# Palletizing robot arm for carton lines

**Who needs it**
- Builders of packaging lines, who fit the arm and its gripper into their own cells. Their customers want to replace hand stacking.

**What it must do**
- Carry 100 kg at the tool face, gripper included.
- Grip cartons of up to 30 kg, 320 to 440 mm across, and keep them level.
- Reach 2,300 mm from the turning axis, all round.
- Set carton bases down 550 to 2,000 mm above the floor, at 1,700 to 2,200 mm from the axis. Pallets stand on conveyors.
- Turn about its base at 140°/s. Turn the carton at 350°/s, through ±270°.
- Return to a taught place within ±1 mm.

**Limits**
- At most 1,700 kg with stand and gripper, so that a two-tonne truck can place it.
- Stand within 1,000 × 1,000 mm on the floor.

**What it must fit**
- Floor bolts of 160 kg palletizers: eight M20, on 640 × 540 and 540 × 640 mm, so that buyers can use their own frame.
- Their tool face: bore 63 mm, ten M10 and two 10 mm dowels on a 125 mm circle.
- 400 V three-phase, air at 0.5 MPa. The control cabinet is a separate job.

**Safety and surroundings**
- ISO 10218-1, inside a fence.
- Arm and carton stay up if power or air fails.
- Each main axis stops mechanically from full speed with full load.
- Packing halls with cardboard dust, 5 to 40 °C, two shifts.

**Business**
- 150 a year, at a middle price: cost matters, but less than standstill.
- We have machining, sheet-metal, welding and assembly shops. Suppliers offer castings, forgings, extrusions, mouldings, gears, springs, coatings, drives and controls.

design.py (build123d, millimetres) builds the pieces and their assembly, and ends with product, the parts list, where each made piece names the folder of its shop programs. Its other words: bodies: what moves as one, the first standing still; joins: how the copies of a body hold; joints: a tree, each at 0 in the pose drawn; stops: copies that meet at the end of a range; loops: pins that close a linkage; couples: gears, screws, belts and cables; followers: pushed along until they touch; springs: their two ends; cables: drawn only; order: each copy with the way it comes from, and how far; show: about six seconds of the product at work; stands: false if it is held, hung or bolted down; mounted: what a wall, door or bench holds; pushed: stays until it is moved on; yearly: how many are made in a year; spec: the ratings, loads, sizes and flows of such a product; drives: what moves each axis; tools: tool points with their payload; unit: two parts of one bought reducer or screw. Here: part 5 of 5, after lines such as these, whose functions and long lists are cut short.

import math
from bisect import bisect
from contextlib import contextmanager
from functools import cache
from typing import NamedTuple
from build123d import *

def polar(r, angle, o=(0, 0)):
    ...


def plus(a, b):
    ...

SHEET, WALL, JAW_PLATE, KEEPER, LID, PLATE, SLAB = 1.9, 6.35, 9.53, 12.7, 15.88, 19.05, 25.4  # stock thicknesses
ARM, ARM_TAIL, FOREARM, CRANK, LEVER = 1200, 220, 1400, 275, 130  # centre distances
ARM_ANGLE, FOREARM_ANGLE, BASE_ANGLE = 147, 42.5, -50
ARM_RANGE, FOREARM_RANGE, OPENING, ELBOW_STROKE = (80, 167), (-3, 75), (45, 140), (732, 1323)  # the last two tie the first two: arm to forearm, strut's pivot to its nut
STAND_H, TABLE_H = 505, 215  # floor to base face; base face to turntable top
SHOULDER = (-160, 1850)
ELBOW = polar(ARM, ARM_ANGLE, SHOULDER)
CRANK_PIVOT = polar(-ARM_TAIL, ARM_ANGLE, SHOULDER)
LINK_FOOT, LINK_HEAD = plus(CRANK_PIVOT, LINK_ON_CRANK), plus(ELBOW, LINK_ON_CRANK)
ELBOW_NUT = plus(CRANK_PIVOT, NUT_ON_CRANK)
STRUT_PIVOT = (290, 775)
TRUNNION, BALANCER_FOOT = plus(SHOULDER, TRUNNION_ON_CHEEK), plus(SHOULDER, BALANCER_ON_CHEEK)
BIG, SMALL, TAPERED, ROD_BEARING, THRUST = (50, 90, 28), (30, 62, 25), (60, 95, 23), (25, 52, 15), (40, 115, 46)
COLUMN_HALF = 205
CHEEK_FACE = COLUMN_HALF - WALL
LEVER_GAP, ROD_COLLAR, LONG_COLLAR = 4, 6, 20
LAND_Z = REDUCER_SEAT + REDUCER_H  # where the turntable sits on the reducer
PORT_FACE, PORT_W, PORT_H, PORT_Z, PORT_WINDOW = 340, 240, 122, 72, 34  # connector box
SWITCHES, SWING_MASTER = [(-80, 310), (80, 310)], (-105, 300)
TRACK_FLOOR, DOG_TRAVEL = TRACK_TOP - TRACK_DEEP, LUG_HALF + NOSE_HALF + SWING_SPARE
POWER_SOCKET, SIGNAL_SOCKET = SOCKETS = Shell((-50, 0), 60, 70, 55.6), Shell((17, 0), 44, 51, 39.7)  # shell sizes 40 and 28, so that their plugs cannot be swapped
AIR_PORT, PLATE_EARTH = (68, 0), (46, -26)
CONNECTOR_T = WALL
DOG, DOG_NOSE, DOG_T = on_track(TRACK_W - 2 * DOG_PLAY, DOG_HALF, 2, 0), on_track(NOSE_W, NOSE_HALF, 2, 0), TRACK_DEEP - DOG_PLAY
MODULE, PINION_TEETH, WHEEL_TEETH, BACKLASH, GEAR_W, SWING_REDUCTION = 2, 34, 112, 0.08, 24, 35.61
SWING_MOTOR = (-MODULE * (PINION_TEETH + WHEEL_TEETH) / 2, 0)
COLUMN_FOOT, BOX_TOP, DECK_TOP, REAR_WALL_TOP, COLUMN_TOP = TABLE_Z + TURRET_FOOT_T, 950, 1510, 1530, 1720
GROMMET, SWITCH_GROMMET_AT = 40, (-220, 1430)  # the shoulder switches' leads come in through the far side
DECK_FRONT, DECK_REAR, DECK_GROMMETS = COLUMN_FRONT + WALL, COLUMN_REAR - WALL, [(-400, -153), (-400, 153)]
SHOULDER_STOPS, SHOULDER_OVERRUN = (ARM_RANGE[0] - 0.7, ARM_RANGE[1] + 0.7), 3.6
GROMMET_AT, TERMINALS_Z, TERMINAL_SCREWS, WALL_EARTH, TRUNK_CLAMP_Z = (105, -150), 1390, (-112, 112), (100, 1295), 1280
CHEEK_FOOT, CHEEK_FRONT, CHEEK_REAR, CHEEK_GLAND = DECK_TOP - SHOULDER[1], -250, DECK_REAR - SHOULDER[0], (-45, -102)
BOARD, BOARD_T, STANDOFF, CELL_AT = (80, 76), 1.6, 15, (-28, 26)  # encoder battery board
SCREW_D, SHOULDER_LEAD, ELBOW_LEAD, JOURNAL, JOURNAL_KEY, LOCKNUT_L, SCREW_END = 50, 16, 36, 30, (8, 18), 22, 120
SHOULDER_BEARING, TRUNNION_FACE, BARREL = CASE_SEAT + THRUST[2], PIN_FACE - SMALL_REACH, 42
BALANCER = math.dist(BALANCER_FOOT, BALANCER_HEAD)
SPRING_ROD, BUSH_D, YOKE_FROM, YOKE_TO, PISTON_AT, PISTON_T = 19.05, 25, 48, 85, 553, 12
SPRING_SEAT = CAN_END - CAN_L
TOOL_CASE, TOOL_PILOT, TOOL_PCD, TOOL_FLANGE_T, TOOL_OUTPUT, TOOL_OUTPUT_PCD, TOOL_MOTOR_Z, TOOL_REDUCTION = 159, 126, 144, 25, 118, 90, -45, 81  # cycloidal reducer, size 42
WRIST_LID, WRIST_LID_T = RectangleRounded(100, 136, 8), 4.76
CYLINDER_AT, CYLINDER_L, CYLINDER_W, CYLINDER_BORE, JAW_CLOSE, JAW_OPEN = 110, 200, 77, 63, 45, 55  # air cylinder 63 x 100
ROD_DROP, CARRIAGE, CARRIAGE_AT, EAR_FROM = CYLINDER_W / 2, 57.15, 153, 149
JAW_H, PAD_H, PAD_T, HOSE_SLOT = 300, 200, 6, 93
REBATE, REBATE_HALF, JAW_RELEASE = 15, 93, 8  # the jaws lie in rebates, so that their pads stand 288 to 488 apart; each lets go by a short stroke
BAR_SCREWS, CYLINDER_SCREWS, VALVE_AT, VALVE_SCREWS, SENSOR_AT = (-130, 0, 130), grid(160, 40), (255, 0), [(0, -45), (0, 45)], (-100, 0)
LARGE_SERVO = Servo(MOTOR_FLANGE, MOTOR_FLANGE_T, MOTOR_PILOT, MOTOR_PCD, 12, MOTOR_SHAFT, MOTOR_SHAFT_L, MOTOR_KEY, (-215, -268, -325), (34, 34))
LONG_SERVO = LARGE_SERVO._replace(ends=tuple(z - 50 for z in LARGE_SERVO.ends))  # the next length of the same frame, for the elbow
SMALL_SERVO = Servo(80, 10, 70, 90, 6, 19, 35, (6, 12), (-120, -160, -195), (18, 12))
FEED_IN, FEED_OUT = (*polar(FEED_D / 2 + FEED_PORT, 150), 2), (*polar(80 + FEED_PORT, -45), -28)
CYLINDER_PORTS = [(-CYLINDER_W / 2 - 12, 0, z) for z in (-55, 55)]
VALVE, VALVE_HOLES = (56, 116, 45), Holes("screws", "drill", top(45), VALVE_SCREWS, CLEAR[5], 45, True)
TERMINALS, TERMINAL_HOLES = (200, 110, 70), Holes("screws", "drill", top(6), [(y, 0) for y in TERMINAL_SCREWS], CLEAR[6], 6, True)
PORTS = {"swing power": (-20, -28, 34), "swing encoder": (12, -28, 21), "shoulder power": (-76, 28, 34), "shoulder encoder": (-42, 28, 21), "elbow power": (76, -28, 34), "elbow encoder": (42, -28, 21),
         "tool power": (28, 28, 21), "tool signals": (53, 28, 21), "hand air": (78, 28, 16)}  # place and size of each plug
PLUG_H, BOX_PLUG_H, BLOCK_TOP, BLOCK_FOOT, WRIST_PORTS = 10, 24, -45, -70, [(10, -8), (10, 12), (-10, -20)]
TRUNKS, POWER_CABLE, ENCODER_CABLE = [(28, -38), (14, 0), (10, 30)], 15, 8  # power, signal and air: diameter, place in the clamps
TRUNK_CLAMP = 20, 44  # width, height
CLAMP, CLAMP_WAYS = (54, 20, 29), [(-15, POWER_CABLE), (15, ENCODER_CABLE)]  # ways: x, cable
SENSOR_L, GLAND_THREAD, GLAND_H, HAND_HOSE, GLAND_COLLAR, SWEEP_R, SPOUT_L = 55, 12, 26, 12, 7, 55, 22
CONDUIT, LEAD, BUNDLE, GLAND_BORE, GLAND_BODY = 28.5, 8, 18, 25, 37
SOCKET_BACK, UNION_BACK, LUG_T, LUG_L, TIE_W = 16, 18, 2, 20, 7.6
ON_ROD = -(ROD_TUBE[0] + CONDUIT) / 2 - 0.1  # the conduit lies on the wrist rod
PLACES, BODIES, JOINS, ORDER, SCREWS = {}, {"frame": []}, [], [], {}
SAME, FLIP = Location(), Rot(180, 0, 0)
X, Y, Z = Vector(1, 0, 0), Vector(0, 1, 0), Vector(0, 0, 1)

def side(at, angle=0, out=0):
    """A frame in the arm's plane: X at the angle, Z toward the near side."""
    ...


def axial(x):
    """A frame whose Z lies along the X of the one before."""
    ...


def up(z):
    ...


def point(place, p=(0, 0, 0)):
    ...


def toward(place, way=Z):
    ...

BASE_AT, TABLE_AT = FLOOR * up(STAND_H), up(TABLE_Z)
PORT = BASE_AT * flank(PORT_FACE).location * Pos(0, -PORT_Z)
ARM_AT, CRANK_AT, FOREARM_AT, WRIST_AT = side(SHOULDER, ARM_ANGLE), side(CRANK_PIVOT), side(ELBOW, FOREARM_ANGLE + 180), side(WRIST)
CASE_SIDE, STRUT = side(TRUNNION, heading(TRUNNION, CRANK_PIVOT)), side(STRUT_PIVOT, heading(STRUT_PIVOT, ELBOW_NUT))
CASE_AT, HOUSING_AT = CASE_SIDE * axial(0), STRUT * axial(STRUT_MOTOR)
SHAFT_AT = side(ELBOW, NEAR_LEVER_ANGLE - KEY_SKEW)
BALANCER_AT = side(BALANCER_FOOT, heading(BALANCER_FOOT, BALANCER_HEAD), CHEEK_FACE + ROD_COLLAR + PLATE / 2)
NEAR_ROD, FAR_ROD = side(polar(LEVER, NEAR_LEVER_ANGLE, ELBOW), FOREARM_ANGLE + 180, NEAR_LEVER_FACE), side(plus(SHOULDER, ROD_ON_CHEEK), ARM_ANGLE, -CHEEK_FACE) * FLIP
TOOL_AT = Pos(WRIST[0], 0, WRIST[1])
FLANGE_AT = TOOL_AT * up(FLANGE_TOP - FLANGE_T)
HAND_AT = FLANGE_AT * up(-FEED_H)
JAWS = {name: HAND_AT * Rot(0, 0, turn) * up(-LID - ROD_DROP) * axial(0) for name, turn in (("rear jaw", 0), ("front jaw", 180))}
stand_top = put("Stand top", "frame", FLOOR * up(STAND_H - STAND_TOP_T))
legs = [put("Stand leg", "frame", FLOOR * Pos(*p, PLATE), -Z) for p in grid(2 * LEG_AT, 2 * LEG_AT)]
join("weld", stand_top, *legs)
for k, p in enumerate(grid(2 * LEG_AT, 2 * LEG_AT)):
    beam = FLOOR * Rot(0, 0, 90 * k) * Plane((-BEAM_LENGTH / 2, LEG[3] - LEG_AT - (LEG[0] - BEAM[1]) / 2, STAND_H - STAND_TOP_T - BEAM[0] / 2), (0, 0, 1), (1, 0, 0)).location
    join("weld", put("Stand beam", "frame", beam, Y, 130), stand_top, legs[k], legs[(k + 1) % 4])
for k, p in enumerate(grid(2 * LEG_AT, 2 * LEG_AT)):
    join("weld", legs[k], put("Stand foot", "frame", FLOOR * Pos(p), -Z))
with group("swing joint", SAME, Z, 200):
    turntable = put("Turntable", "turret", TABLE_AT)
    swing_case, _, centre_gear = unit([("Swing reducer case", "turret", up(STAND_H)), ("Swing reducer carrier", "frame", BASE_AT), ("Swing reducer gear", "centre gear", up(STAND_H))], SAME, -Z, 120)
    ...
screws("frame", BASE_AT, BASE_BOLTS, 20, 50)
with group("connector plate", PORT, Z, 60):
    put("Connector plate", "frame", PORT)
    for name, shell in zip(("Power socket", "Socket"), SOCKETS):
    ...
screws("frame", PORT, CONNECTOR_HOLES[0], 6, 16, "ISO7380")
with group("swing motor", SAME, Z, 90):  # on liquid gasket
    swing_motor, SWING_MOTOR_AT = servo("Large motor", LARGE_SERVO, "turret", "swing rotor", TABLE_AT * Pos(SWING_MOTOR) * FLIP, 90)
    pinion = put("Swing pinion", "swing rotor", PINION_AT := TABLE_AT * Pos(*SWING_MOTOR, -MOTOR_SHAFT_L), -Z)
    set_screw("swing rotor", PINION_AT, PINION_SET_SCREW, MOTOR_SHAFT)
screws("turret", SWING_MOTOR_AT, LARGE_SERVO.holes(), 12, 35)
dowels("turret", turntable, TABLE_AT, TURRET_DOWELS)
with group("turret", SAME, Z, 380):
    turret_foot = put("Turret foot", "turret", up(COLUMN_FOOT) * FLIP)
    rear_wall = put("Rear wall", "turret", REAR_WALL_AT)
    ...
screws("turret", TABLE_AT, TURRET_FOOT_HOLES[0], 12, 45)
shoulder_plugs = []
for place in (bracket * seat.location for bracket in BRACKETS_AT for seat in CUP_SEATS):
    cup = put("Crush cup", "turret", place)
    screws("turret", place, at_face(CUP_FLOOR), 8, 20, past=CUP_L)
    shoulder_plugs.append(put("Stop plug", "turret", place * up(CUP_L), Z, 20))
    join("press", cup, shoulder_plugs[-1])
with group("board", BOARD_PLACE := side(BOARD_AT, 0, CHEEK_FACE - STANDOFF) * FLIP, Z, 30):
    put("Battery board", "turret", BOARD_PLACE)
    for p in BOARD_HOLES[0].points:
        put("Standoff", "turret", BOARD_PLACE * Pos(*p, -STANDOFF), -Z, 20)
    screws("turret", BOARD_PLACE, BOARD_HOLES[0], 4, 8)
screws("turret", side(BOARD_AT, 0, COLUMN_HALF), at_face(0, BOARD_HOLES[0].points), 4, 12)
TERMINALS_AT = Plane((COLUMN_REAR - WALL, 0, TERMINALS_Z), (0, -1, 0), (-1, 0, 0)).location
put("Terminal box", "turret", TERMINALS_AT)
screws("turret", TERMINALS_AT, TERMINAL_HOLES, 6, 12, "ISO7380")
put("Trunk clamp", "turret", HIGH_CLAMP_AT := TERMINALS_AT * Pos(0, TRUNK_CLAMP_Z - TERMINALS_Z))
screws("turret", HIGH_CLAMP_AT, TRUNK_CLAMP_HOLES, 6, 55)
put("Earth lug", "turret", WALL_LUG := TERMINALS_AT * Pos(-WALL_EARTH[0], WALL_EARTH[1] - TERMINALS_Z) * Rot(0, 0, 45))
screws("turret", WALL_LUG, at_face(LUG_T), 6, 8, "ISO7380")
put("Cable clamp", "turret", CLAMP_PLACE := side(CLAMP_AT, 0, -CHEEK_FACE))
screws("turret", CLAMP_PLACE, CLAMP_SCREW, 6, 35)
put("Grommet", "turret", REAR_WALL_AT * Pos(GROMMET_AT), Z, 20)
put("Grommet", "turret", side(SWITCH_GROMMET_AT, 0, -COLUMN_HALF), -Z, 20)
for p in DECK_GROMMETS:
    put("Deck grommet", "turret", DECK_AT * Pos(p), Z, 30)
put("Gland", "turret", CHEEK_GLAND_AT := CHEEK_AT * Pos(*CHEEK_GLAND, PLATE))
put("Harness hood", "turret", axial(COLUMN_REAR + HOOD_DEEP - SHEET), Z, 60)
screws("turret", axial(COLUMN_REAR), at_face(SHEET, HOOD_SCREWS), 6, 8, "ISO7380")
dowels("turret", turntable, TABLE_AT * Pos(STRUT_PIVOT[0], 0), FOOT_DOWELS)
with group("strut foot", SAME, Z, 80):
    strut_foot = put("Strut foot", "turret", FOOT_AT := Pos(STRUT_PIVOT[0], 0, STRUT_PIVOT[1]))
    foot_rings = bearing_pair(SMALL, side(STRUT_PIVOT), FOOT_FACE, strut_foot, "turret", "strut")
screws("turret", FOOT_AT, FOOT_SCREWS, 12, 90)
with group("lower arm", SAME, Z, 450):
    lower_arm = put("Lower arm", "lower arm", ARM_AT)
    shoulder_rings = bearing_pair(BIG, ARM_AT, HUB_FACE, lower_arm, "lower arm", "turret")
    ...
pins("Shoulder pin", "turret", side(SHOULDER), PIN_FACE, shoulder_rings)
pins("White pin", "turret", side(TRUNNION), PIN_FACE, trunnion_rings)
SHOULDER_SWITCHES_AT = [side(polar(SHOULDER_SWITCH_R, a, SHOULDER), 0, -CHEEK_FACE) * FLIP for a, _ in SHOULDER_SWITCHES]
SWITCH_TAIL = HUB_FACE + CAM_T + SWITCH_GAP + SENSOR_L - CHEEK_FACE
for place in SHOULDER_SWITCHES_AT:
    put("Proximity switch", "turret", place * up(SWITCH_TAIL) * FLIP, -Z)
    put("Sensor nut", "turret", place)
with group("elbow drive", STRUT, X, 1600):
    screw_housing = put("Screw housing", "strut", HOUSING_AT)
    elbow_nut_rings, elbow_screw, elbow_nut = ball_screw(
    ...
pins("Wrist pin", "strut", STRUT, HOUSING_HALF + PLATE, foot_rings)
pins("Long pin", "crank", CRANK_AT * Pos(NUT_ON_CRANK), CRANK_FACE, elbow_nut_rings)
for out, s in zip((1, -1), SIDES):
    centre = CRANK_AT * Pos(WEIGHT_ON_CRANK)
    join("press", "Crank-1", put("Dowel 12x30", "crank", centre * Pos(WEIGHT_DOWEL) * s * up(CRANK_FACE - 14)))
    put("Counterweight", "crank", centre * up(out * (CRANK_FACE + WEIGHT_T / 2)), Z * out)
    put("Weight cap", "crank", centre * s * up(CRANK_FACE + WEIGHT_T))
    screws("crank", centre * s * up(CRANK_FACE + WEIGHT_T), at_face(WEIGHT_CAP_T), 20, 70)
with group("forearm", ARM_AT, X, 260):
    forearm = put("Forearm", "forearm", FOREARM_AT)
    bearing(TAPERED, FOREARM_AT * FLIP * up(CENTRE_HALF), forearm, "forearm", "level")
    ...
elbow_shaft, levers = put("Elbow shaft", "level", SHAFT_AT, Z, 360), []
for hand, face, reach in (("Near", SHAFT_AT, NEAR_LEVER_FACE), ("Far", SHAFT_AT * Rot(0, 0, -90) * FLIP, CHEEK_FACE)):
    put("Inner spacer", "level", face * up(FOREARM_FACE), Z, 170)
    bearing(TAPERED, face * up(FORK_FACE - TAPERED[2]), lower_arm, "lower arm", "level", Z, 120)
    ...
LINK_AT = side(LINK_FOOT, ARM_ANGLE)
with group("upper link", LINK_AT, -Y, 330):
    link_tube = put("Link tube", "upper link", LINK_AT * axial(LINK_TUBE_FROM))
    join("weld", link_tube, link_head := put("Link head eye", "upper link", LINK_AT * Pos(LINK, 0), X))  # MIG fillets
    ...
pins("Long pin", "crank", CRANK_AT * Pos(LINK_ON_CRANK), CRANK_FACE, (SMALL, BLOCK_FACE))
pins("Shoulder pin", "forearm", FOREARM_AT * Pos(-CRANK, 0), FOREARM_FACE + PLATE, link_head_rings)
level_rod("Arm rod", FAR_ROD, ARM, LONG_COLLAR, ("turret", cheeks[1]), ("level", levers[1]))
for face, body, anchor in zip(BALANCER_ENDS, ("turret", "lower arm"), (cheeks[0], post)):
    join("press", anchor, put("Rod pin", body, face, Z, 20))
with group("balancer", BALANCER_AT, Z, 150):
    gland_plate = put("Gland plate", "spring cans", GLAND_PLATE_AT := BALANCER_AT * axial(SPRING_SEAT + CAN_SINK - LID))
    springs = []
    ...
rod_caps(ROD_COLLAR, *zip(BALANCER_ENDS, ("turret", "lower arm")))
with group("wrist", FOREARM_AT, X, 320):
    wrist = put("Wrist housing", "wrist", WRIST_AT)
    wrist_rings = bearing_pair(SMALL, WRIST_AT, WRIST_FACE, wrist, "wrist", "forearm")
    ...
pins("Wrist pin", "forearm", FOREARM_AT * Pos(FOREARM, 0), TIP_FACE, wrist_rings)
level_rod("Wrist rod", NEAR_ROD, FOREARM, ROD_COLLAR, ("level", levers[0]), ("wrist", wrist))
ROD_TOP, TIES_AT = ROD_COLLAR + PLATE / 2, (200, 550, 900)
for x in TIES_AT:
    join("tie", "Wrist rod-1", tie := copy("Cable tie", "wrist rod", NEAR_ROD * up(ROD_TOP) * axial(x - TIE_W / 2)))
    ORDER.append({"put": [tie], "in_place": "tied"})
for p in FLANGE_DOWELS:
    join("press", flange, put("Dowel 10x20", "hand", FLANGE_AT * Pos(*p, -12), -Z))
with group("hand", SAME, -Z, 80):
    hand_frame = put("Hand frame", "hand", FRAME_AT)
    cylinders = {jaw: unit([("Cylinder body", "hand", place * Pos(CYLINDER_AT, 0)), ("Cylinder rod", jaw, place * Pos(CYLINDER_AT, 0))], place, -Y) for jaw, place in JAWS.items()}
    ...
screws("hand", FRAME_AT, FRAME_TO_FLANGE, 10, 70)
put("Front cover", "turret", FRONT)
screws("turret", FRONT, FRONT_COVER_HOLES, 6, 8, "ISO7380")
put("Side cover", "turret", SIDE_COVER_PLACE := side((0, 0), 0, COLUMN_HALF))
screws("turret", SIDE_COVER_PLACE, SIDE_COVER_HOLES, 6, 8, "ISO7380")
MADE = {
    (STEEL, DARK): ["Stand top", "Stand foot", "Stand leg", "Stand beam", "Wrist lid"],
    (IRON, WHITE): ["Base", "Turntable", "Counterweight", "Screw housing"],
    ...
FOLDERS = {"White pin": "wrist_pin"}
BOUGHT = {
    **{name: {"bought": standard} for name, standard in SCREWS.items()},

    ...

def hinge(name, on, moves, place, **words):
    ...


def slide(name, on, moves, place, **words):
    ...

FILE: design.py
def loop(a, b, place):
    return {"between": [a, b], "at": point(place), "axis": toward(place)}


def route(body, place, *points):
    """Points (x, y, z, direction) of a cable in the frame of place."""
    return [[body, point(place, p[:3]), toward(place, p[3])] for p in points]


def cable(d, *legs, finish="black rubber"):
    return {"d": d, "finish": finish, "through": [p for leg in legs for p in leg]}


def trunk(k, socket, back, lane, finish="black rubber"):
    """From its socket to the clamp under the deck, then up the reducer's tube and through the hood, where it twists, to the second clamp and the terminal box."""
    (d, x), (w, h) = TRUNKS[k], TRUNK_CLAMP
    clamped_in = lambda body, place: route(body, place, *((x, s * w / 2, h / 2, Y) for s in (-1, 1)))
    return cable(d, route("frame", BASE_AT, (socket[0], PORT_FACE + CONNECTOR_T - back, PORT_Z, -Y), ((socket[0] + x) / 2, 250, 42, (0.006 * (x - socket[0]), -1, -0.6))), clamped_in("frame", LOW_CLAMP_AT),
                 route("frame", BASE_AT, ((lane + x) / 2, 90, 10, (0.008 * (lane - x), -1, 0)), (lane, 0, 100, Z), (lane, 0, TABLE_H + 10, Z)), route("turret", SAME, (38, -x, 960, Z)),
                 clamped_in("turret", HIGH_CLAMP_AT), route("turret", TERMINALS_AT, (x, -TERMINALS[1] / 2 - BOX_PLUG_H, h / 2, Y)), finish=finish)


def from_terminals(port, *points):
    return route("turret", TERMINALS_AT, (*PORTS[port][:2], TERMINALS[2] + BOX_PLUG_H, Z)) + route("turret", SAME, *points)


def to_conduit(k, port, finish="black rubber"):
    """One of three leads that run in a triangle up through the deck and between the cheek and the arm's tail, into the conduit's gland."""
    (u, v), (x, z), (a, b) = polar((BUNDLE - LEAD) / 2, 120 * k), plus(SHOULDER, CHEEK_GLAND), DECK_GROMMETS[0]
    return cable(LEAD, from_terminals(port, (a + 55, b + 14 + v, 1418 + u, (-1, -0.4, 0)), *((a - u, b + v, h, Z) for h in (DECK_TOP - PLATE - 10, DECK_TOP + 10, 1670)), (-325, b + v, z + u, X),
                                      (x - 32, b + 5 + v, z + u, X), (x + v, PLATE - CHEEK_FACE, z + u, -Y), (x + v, -CHEEK_FACE - GLAND_COLLAR, z + u, -Y)), finish=finish)


def from_wrist(port):
    return route("wrist", LID_AT, (*WRIST_PORTS[port], BLOCK_FOOT - PLUG_H, -Z))


def clamped(way, *points):
    """Through the clamp on the far side and up through the deck."""
    (x, y), lane = DECK_GROMMETS[1], (5, -8)[way]
    return (route("turret", CLAMP_PLACE, *((CLAMP_WAYS[way][0], s * CLAMP[1] / 2, CLAMP[2] / 2, Y) for s in (-1, 1)))
            + route("turret", SAME, *((x, y + lane, z, Z) for z in (DECK_TOP - PLATE - 3, DECK_TOP + 10)), *points))


def from_switch(place, lane):
    """Down the far side and in through its grommet."""
    x, z = plus(SWITCH_GROMMET_AT, (lane, 0))
    return cable(4, route("turret", place, (0, 0, SWITCH_TAIL, Z), (0, 20, SWITCH_TAIL + 18, Y)), route("turret", SAME, (x, COLUMN_HALF + 22, z + 22, -Z), (x, COLUMN_HALF + 2, z, -Y), (x, CHEEK_FACE - 10, z, -Y)),
                 route("turret", TERMINALS_AT, (-TERMINALS[0] / 2, 10, 50 - lane, X)))


def into(body, place, plug):
    return route(body, place, (*plug, -Y))


def through(body, gland, way):
    """Both mouths of a gland; way 1 leads out of the wall."""
    return route(body, gland, *[(0, 0, -GLAND_THREAD - 2, Z * way), (0, 0, GLAND_H, Z * way)][::way])


def socketed(body, gland, way):
    """The conduit's end in the socket of a gland; way 1 leads out of it."""
    return route(body, gland, *[(0, 0, GLAND_COLLAR, Z * way), (0, 0, GLAND_COLLAR + SPOUT_L, Z * way)][::way])


def from_valve(y, *points):
    """Over the hand's frame and down through its slot."""
    return route("hand", HAND_AT, (VALVE_AT[0] - VALVE[0] / 2, y, 16, -X), (HOSE_SLOT + 24, y, 16, -X), (HOSE_SLOT, y, -8, -Z), *points)


# Rails, all from the controller's cabinet through the two sockets; the cabinet has the main breaker and a fuse for each drive and each low-voltage rail:
#   motor phases, 400 V, one drive each: 22 A rated and 55 A peak for swing and shoulder, 26 and 65 A for the elbow, 2.2 A for the tool; power socket and terminal box 80 A, trunk 6 mm2, a 4 mm2 cable to each motor
#   earth: a core of the power trunk and of each motor's cable, and a wire with its own screw on the connector plate and on the turret
#   brakes, 24 V 1 A each, from the brake relays; signal socket and trunk, then a pair in each motor's cable
#   encoders, 5 V 0.15 A each, from their drives; signal trunk, terminal box, a cable to each encoder; 3.6 V from the battery board while the power is off
#   24 V 2 A for the valves, the cylinders' position sensors and the carton sensor, to the input and output board, and for the swing and shoulder switches, to the safety relay:
#   it stops the drives if an axis isn't slowing once it enters an end zone, or if the shoulder leaves its range
#   the robot works in a fenced cell, whose gate and stop buttons drop the drives' contactor and the brake relays on two channels
#   air, 0.5 MPa: union, trunk hose, an 8 mm hose in the arm's conduit, feed-through, a valve for each cylinder; the checks hold the carton if air or power fails
# The trunks are torsion cable for 360 degrees a metre, and twist 180 either way over the 0.85 m between their clamps
CABLES = [
    trunk(0, POWER_SOCKET.at, SOCKET_BACK, -15), trunk(1, SIGNAL_SOCKET.at, SOCKET_BACK, 7), trunk(2, AIR_PORT, UNION_BACK, 21, "blue plastic"),
    *(cable(4, route("frame", place, (0, 0, 0, -Z)), route("frame", BASE_AT, (x - math.copysign(14, x), y, 45 + 7 * (x > 0), (-x, 0, 0)), (SIGNAL_SOCKET.at[0] + math.copysign(26, x), y + 3, 45 + 7 * (x > 0), (-x, 0, 0)),
            (SIGNAL_SOCKET.at[0] + math.copysign(8, x), PORT_FACE + CONNECTOR_T - SOCKET_BACK, PORT_Z - 15, Y))) for place, (x, y) in zip(SWITCHES_AT, SWITCHES)),  # swing switches
    cable(POWER_CABLE, from_terminals("swing power", (-340, 10, 1200, -Z), (-345, 0, 960, -Z)), into("turret", SWING_MOTOR_AT, LARGE_SERVO.power_plug())),
    cable(ENCODER_CABLE, from_terminals("swing encoder", (-290, -14, 1220, -Z), (-290, -6, 1070, -Z)), into("turret", SWING_MOTOR_AT, LARGE_SERVO.encoder_plug())),
    cable(POWER_CABLE, from_terminals("shoulder power", (-250, 110, 1360, (-1, 0.6, -1)), (-345, 168, 1308, (-1, 0.4, 0))), clamped(0, (-404, 158, 1690, Z), (-480, 185, 1800, (-1, 0.3, 0.3))),
          into("belt case", SHOULDER_MOTOR_AT, LARGE_SERVO.power_plug())),
    cable(ENCODER_CABLE, from_terminals("shoulder encoder", (-270, 100, 1385, (-1, 1, -0.6)), (-342, 168, 1335, (-1, 0.7, 0))), clamped(1, (-404, 143, 1690, Z), (-490, 150, 1760, -X), (-660, 170, 1750, -X)),
          into("belt case", SHOULDER_MOTOR_AT, LARGE_SERVO.encoder_plug())),
    *(from_switch(place, lane) for place, lane in zip(SHOULDER_SWITCHES_AT, (3, -3))),
    *(cable(d, from_terminals(port, (-235, -150 + dy, 1240, -Z), (-150, -150 + dy, 900, (1, 0, -2)), (20, -150 + dy, 830, X), (GROMMET_AT[0], GROMMET_AT[1] + dy, BOX_TOP - 30, Z), (GROMMET_AT[0], GROMMET_AT[1] + dy, BOX_TOP + 15, Z), bight),
            into("strut", ELBOW_MOTOR_AT, plug))
      for d, port, dy, bight, plug in ((POWER_CABLE, "elbow power", -6, (112, -90, 1060, (0.1, 1, 0.3)), LONG_SERVO.power_plug()), (ENCODER_CABLE, "elbow encoder", 8, (172, -60, 975, (0.2, 0.7, -1)), LONG_SERVO.encoder_plug()))),
    cable(5, route("turret", BOARD_PLACE, (0, 0, BOARD_T, Z)), route("turret", TERMINALS_AT, (TERMINALS[0] / 2, 0, 55, -X))),  # battery
    to_conduit(2, "tool power"), to_conduit(1, "tool signals"), to_conduit(0, "hand air", "blue plastic"),
    # slack loops: 1000 at the shoulder, 770 at the elbow and 630 at the wrist; the worst pose takes 880, 690 and 580 with bends of three diameters
    cable(CONDUIT, socketed("turret", CHEEK_GLAND_AT, 1),
          route("lower arm", ARM_AT, (130, 195, 395, (1, 0.25, 0)), (360, 210, 375, (1, -0.4, -0.4)), (605, 240, 120, (0.5, -0.7, -1))), socketed("lower arm", ARM_GLANDS[0], -1)),
    cable(BUNDLE, route("lower arm", ARM_GLANDS[0], (0, 0, GLAND_COLLAR, -Z), (0, 0, -GLAND_THREAD, -Z)), route("lower arm", ARM_AT, (705, 8, 40, X), (815, 0, 22, X)),
          route("lower arm", ARM_GLANDS[1], (0, 0, -GLAND_THREAD, Z), (0, 0, GLAND_COLLAR, Z))),  # the leads, in a braid through the lower arm
    cable(CONDUIT, socketed("lower arm", ARM_GLANDS[1], 1), route("lower arm", ARM_AT, (930, 30, 235, (1, 0.8, 1))), route("level", side(ELBOW), (-15, -85, 315, (-0.5, 1, 0.3))),
          route("wrist rod", NEAR_ROD, (60, -5, 115, (0.5, -0.8, -1)), *((x, ON_ROD, ROD_TOP, X) for x in TIES_AT), (1075, -65, 135, (1, -0.4, 0.9)), (1265, -100, 140, (1, -0.1, -0.8))),
          route("wrist", LID_GLAND_AT, *((SWEEP_R + x, 0, GLAND_COLLAR + SWEEP_R, -X) for x in (SPOUT_L, 0)))),
    cable(BUNDLE, route("wrist", LID_GLAND_AT * side((SWEEP_R, GLAND_COLLAR)), *((*polar(SWEEP_R, a), 0, (*polar(1, a + 90), 0)) for a in (90, 120, 150, 180))),
          route("wrist", LID_GLAND_AT, (0, 0, BLOCK_TOP + PLUG_H - WRIST_LID_T, -Z))),  # the leads, down to the wrist's terminals
    *(cable(6, from_wrist(port), into("wrist", TOOL_MOTOR_AT, plug)) for port, plug in enumerate((SMALL_SERVO.encoder_plug(), SMALL_SERVO.power_plug()))),
    cable(HAND_HOSE, from_wrist(2), route("wrist", TOOL_AT, (-106, -6, 4, -Z)), through("wrist", HOSE_GLAND_AT, 1),
          route("wrist", TOOL_AT, (-228, 20, -85, (0, 0.5, -1)), (-190, 78, -160, (0.7, 0.3, -0.6))), route("wrist", FLANGE_AT, (*FEED_IN, (-FEED_IN[0], -FEED_IN[1], 0)))),  # hose and signals to the feed-through
    cable(HAND_HOSE, route("hand", FLANGE_AT, (*FEED_OUT, (*FEED_OUT[:2], 0))), route("hand", HAND_AT, (190, -125, 14, X), (VALVE_AT[0], -VALVE[1] / 2, 25, Y))),  # and on to the valves
    *(cable(6, from_valve(s * y, *((x, s * y, z, way) for x, z, way in bight)), route("hand", place * Pos(CYLINDER_AT, 0), (*port, X)), finish="blue plastic")
      for s, place in zip((1, -1), JAWS.values()) for y, bight, port in ((20, [], CYLINDER_PORTS[s > 0]), (7, [(60, -LID - ROD_DROP, -X), (-20, -LID - ROD_DROP, -X)], CYLINDER_PORTS[s < 0]))),
    *(cable(4, from_valve(s * 34, (78, s * (CYLINDER_AT - CYLINDER_W / 2), -34, Y * s))) for s in (1, -1)),  # position sensors
    cable(4, route("hand", HAND_AT, (*SENSOR_AT, 4, Z), (-98, 25, 18, (0.2, 1, 0)), (0, 100, 8, X), (VALVE_AT[0] - VALVE[0] / 2, 50, 12, X))),  # carton sensor
    cable(5, route("frame", PLATE_LUG, (0, LUG_L, 3.6, Y)), route("frame", PORT, (30, 24, -22, (-1, 0.3, -0.6)), (-10, 24, -29, -X), (POWER_SOCKET.at[0] + 16, 16, CONNECTOR_T - SOCKET_BACK, Z)), finish="green plastic"),  # earth
    cable(5, route("turret", WALL_LUG, (0, LUG_L, 3.6, Y)), route("turret", TERMINALS_AT, (-TERMINALS[0] / 2 - 32, -36, 10, Y), (-TERMINALS[0] / 2, 0, 14, X)), finish="green plastic"),  # earth
]

product = {
    "name": "Four-axis palletizing robot",
    "yearly": 150,
    "pieces": {**{name: {"folder": FOLDERS.get(name, name.lower().replace(" ", "_")), "material": material, "finish": finish} for (material, finish), names in MADE.items() for name in names}, **BOUGHT},
    "bodies": BODIES,
    "joins": JOINS,
    "joints": [
        hinge("swing", "frame", "turret", TABLE_AT, range=[BASE_ANGLE + 90 - 180, BASE_ANGLE + 90 + 180]),
        # each range is its axis's whole; as on any arm with a parallelogram, the controller also keeps them within OPENING and ELBOW_STROKE, and a stop stands just past each limit
        hinge("shoulder", "turret", "lower arm", ARM_AT, range=[a - ARM_ANGLE for a in ARM_RANGE], after={"elbow": -10}),
        hinge("level", "lower arm", "level", SHAFT_AT),  # the arm rod turns it back by the shoulder's angle, so the elbow counts from the horizontal
        hinge("elbow", "level", "forearm", FOREARM_AT, range=[a - FOREARM_ANGLE for a in FOREARM_RANGE], after={"shoulder": -12}),
        hinge("wrist", "forearm", "wrist", WRIST_AT),
        hinge("tool", "wrist", "hand", FLANGE_AT, range=[-360, 360]),
        *(slide(jaw, "hand", jaw, place * Pos(CYLINDER_AT, 0), range=[-JAW_CLOSE, JAW_OPEN]) for jaw, place in JAWS.items()),
        hinge("dog", "frame", "dog", DOG_AT * up(DOG_T / 2), range=[-DOG_TRAVEL, DOG_TRAVEL]),
        # level, wrist and all that follow have no range of their own: the loops and couples lead them
        hinge("crank", "lower arm", "crank", CRANK_AT),
        hinge("upper link", "crank", "upper link", LINK_AT),
        hinge("arm rod", "turret", "arm rod", FAR_ROD * up(LONG_COLLAR + PLATE / 2)),
        hinge("wrist rod", "level", "wrist rod", NEAR_ROD * up(ROD_TOP)),
        hinge("balancer foot", "turret", "spring rods", BALANCER_AT),
        slide("balancer", "spring rods", "spring cans", BALANCER_AT * axial(SPRING_SEAT)),
        hinge("belt case", "turret", "belt case", CASE_SIDE),
        slide("shoulder nut", "belt case", "shoulder nut", CASE_AT * up(math.dist(TRUNNION, CRANK_PIVOT))),
        hinge("shoulder screw", "belt case", "shoulder screw", CASE_AT * up(SHOULDER_BEARING - THRUST[2] / 2)),
        hinge("shoulder rotor", "belt case", "shoulder rotor", SHOULDER_MOTOR_AT),
        hinge("strut", "turret", "strut", STRUT),
        slide("elbow nut", "strut", "elbow nut", STRUT * axial(math.dist(STRUT_PIVOT, ELBOW_NUT))),
        hinge("elbow rotor", "strut", "elbow rotor", HOUSING_AT),
        hinge("centre gear", "turret", "centre gear", up(STAND_H + LAND_Z)),
        hinge("swing rotor", "turret", "swing rotor", TABLE_AT * Pos(SWING_MOTOR)),
        hinge("tool rotor", "wrist", "tool rotor", TOOL_AT * up(TOOL_MOTOR_Z)),
    ],
    "stops": [
        *({"joint": "dog", "at": way * DOG_TRAVEL, "between": [dog, plug]} for way, plug in zip((1, -1), swing_plugs)),
        *({"joint": "shoulder", "at": a - ARM_ANGLE, "between": [lower_arm, plug]} for a, plug in zip(SHOULDER_STOPS, shoulder_plugs)),
    ],
    "followers": [{"joint": "dog", "between": [dog, turntable], "pushed": True}],

    "loops": [
        loop("arm rod", "level", FAR_ROD * Pos(ARM, 0, LONG_COLLAR + PLATE / 2)), loop("wrist rod", "wrist", NEAR_ROD * Pos(FOREARM, 0, ROD_TOP)), loop("upper link", "forearm", side(LINK_HEAD)),
        loop("shoulder nut", "crank", CRANK_AT), loop("elbow nut", "crank", side(ELBOW_NUT)), loop("spring cans", "lower arm", BALANCER_AT * Pos(BALANCER, 0)),
    ],
    "couples": [  # each is listed from the joint back to its motor, though the motor drives
        {"follows": "centre gear", "drive": "swing", "ratio": -SWING_REDUCTION, "between": [centre_gear, swing_case], "unit": True},
        {"follows": "swing rotor", "drive": "centre gear", "ratio": -WHEEL_TEETH / PINION_TEETH, "between": [pinion, centre_gear]},
        {"follows": "shoulder screw", "drive": "shoulder nut", "ratio": -360 / SHOULDER_LEAD, "between": [shoulder_screw, shoulder_nut], "unit": True},
        *({"follows": "shoulder rotor", "drive": "shoulder screw", "between": [small_pulley, large_pulley], "belt": belt} for belt in belts),
        {"follows": "elbow rotor", "drive": "elbow nut", "ratio": -360 / ELBOW_LEAD, "between": [elbow_screw, elbow_nut], "unit": True},
        {"follows": "tool rotor", "drive": "tool", "ratio": TOOL_REDUCTION, "between": [tool_input, tool_output], "unit": True},
    ],
    "drives": [
        # the large motors hold their rated torque up to 1500 rpm and their rated power above it, so top speed is for the light part of a move
        {"joint": "swing", "by": swing_motor[:2], "rated": 3000, "peak": 7700, "speed": 140, "brake": True},  # 117:1 at 75 %
        # a screw's lever changes with the pose: torques are for this pose, speeds for the longest lever
        {"joint": "shoulder", "by": shoulder_motor[:2], "rated": 4000, "peak": 8000, "speed": 129, "brake": True},  # 26.6 kN on 153 mm (119 to 220), or 495 mm/s; its drive allows twice the rated current
        {"joint": "elbow", "by": elbow_motor[:2], "rated": 3000, "peak": 7600, "speed": 136, "brake": True, "with": "shoulder"},  # 48 N m (119 peak) give 7.5 kN on 407 mm (277 to 467), or 1840 rpm
        {"joint": "tool", "by": tool_motor[:2], "rated": 150, "peak": 460, "speed": 350, "brake": True},
        # the rear jaw shuts to its stop at 0.5 MPa and places the carton; the front jaw presses it there at 0.3 MPa, which holds 30 kg three times over;
        # for a carton over 388 the rear jaw's valve locks it further out
        *({"joint": jaw, "by": cylinders[jaw], "rated": newtons, "peak": newtons, "speed": 200} for jaw, newtons in zip(JAWS, (1400, 840))),
    ],
    "tools": [{"on": flange, "at": point(FLANGE_AT), "payload_kg": 100}],
    "springs": [{"copy": name, "from": ["spring cans", point(BALANCER_AT * axial(SPRING_SEAT), (*p, 0))], "to": ["spring rods", point(BALANCER_AT * axial(PISTON_AT), (*p, 0))]} for name, p in springs],
    "cables": CABLES,
    "order": ORDER,
    "show": [
        {"move": {"rear jaw": -JAW_CLOSE, "front jaw": -20}, "seconds": 0.5},
        {"move": {"shoulder": -30, "elbow": -32}, "seconds": 1.1},
        {"move": {"swing": 185, "tool": -95}, "seconds": 1.9},
        {"move": {"shoulder": -42, "elbow": 8}, "seconds": 0.9},
        {"move": {"rear jaw": JAW_RELEASE - JAW_CLOSE, "front jaw": JAW_RELEASE - 20}, "seconds": 0.4},
        {"move": {"shoulder": -30, "elbow": -25}, "seconds": 0.7},
        {"move": {"swing": 0, "tool": 0, "shoulder": 0, "elbow": 0, "rear jaw": 0, "front jaw": 0}, "seconds": 1.9},
    ],
    "stands": False,
    "mounted": [f"Stand foot-{k + 1}" for k in range(4)],
    "spec": {
        "grams": 1350000,
        "volts": 400, "watts": 9500,
        "work": [{"drive": "shoulder", "by": "motor", "out": "shoulder nut", "travel": 270, "rated": 4000000}],
        "flows": [{"of": "air", "bar": 5, "in": point(PORT, (*AIR_PORT, 26)), "out": point(PORT, (*AIR_PORT, -8)), "bore": 8}],  # the union; beyond it the air runs in hoses
    },
}
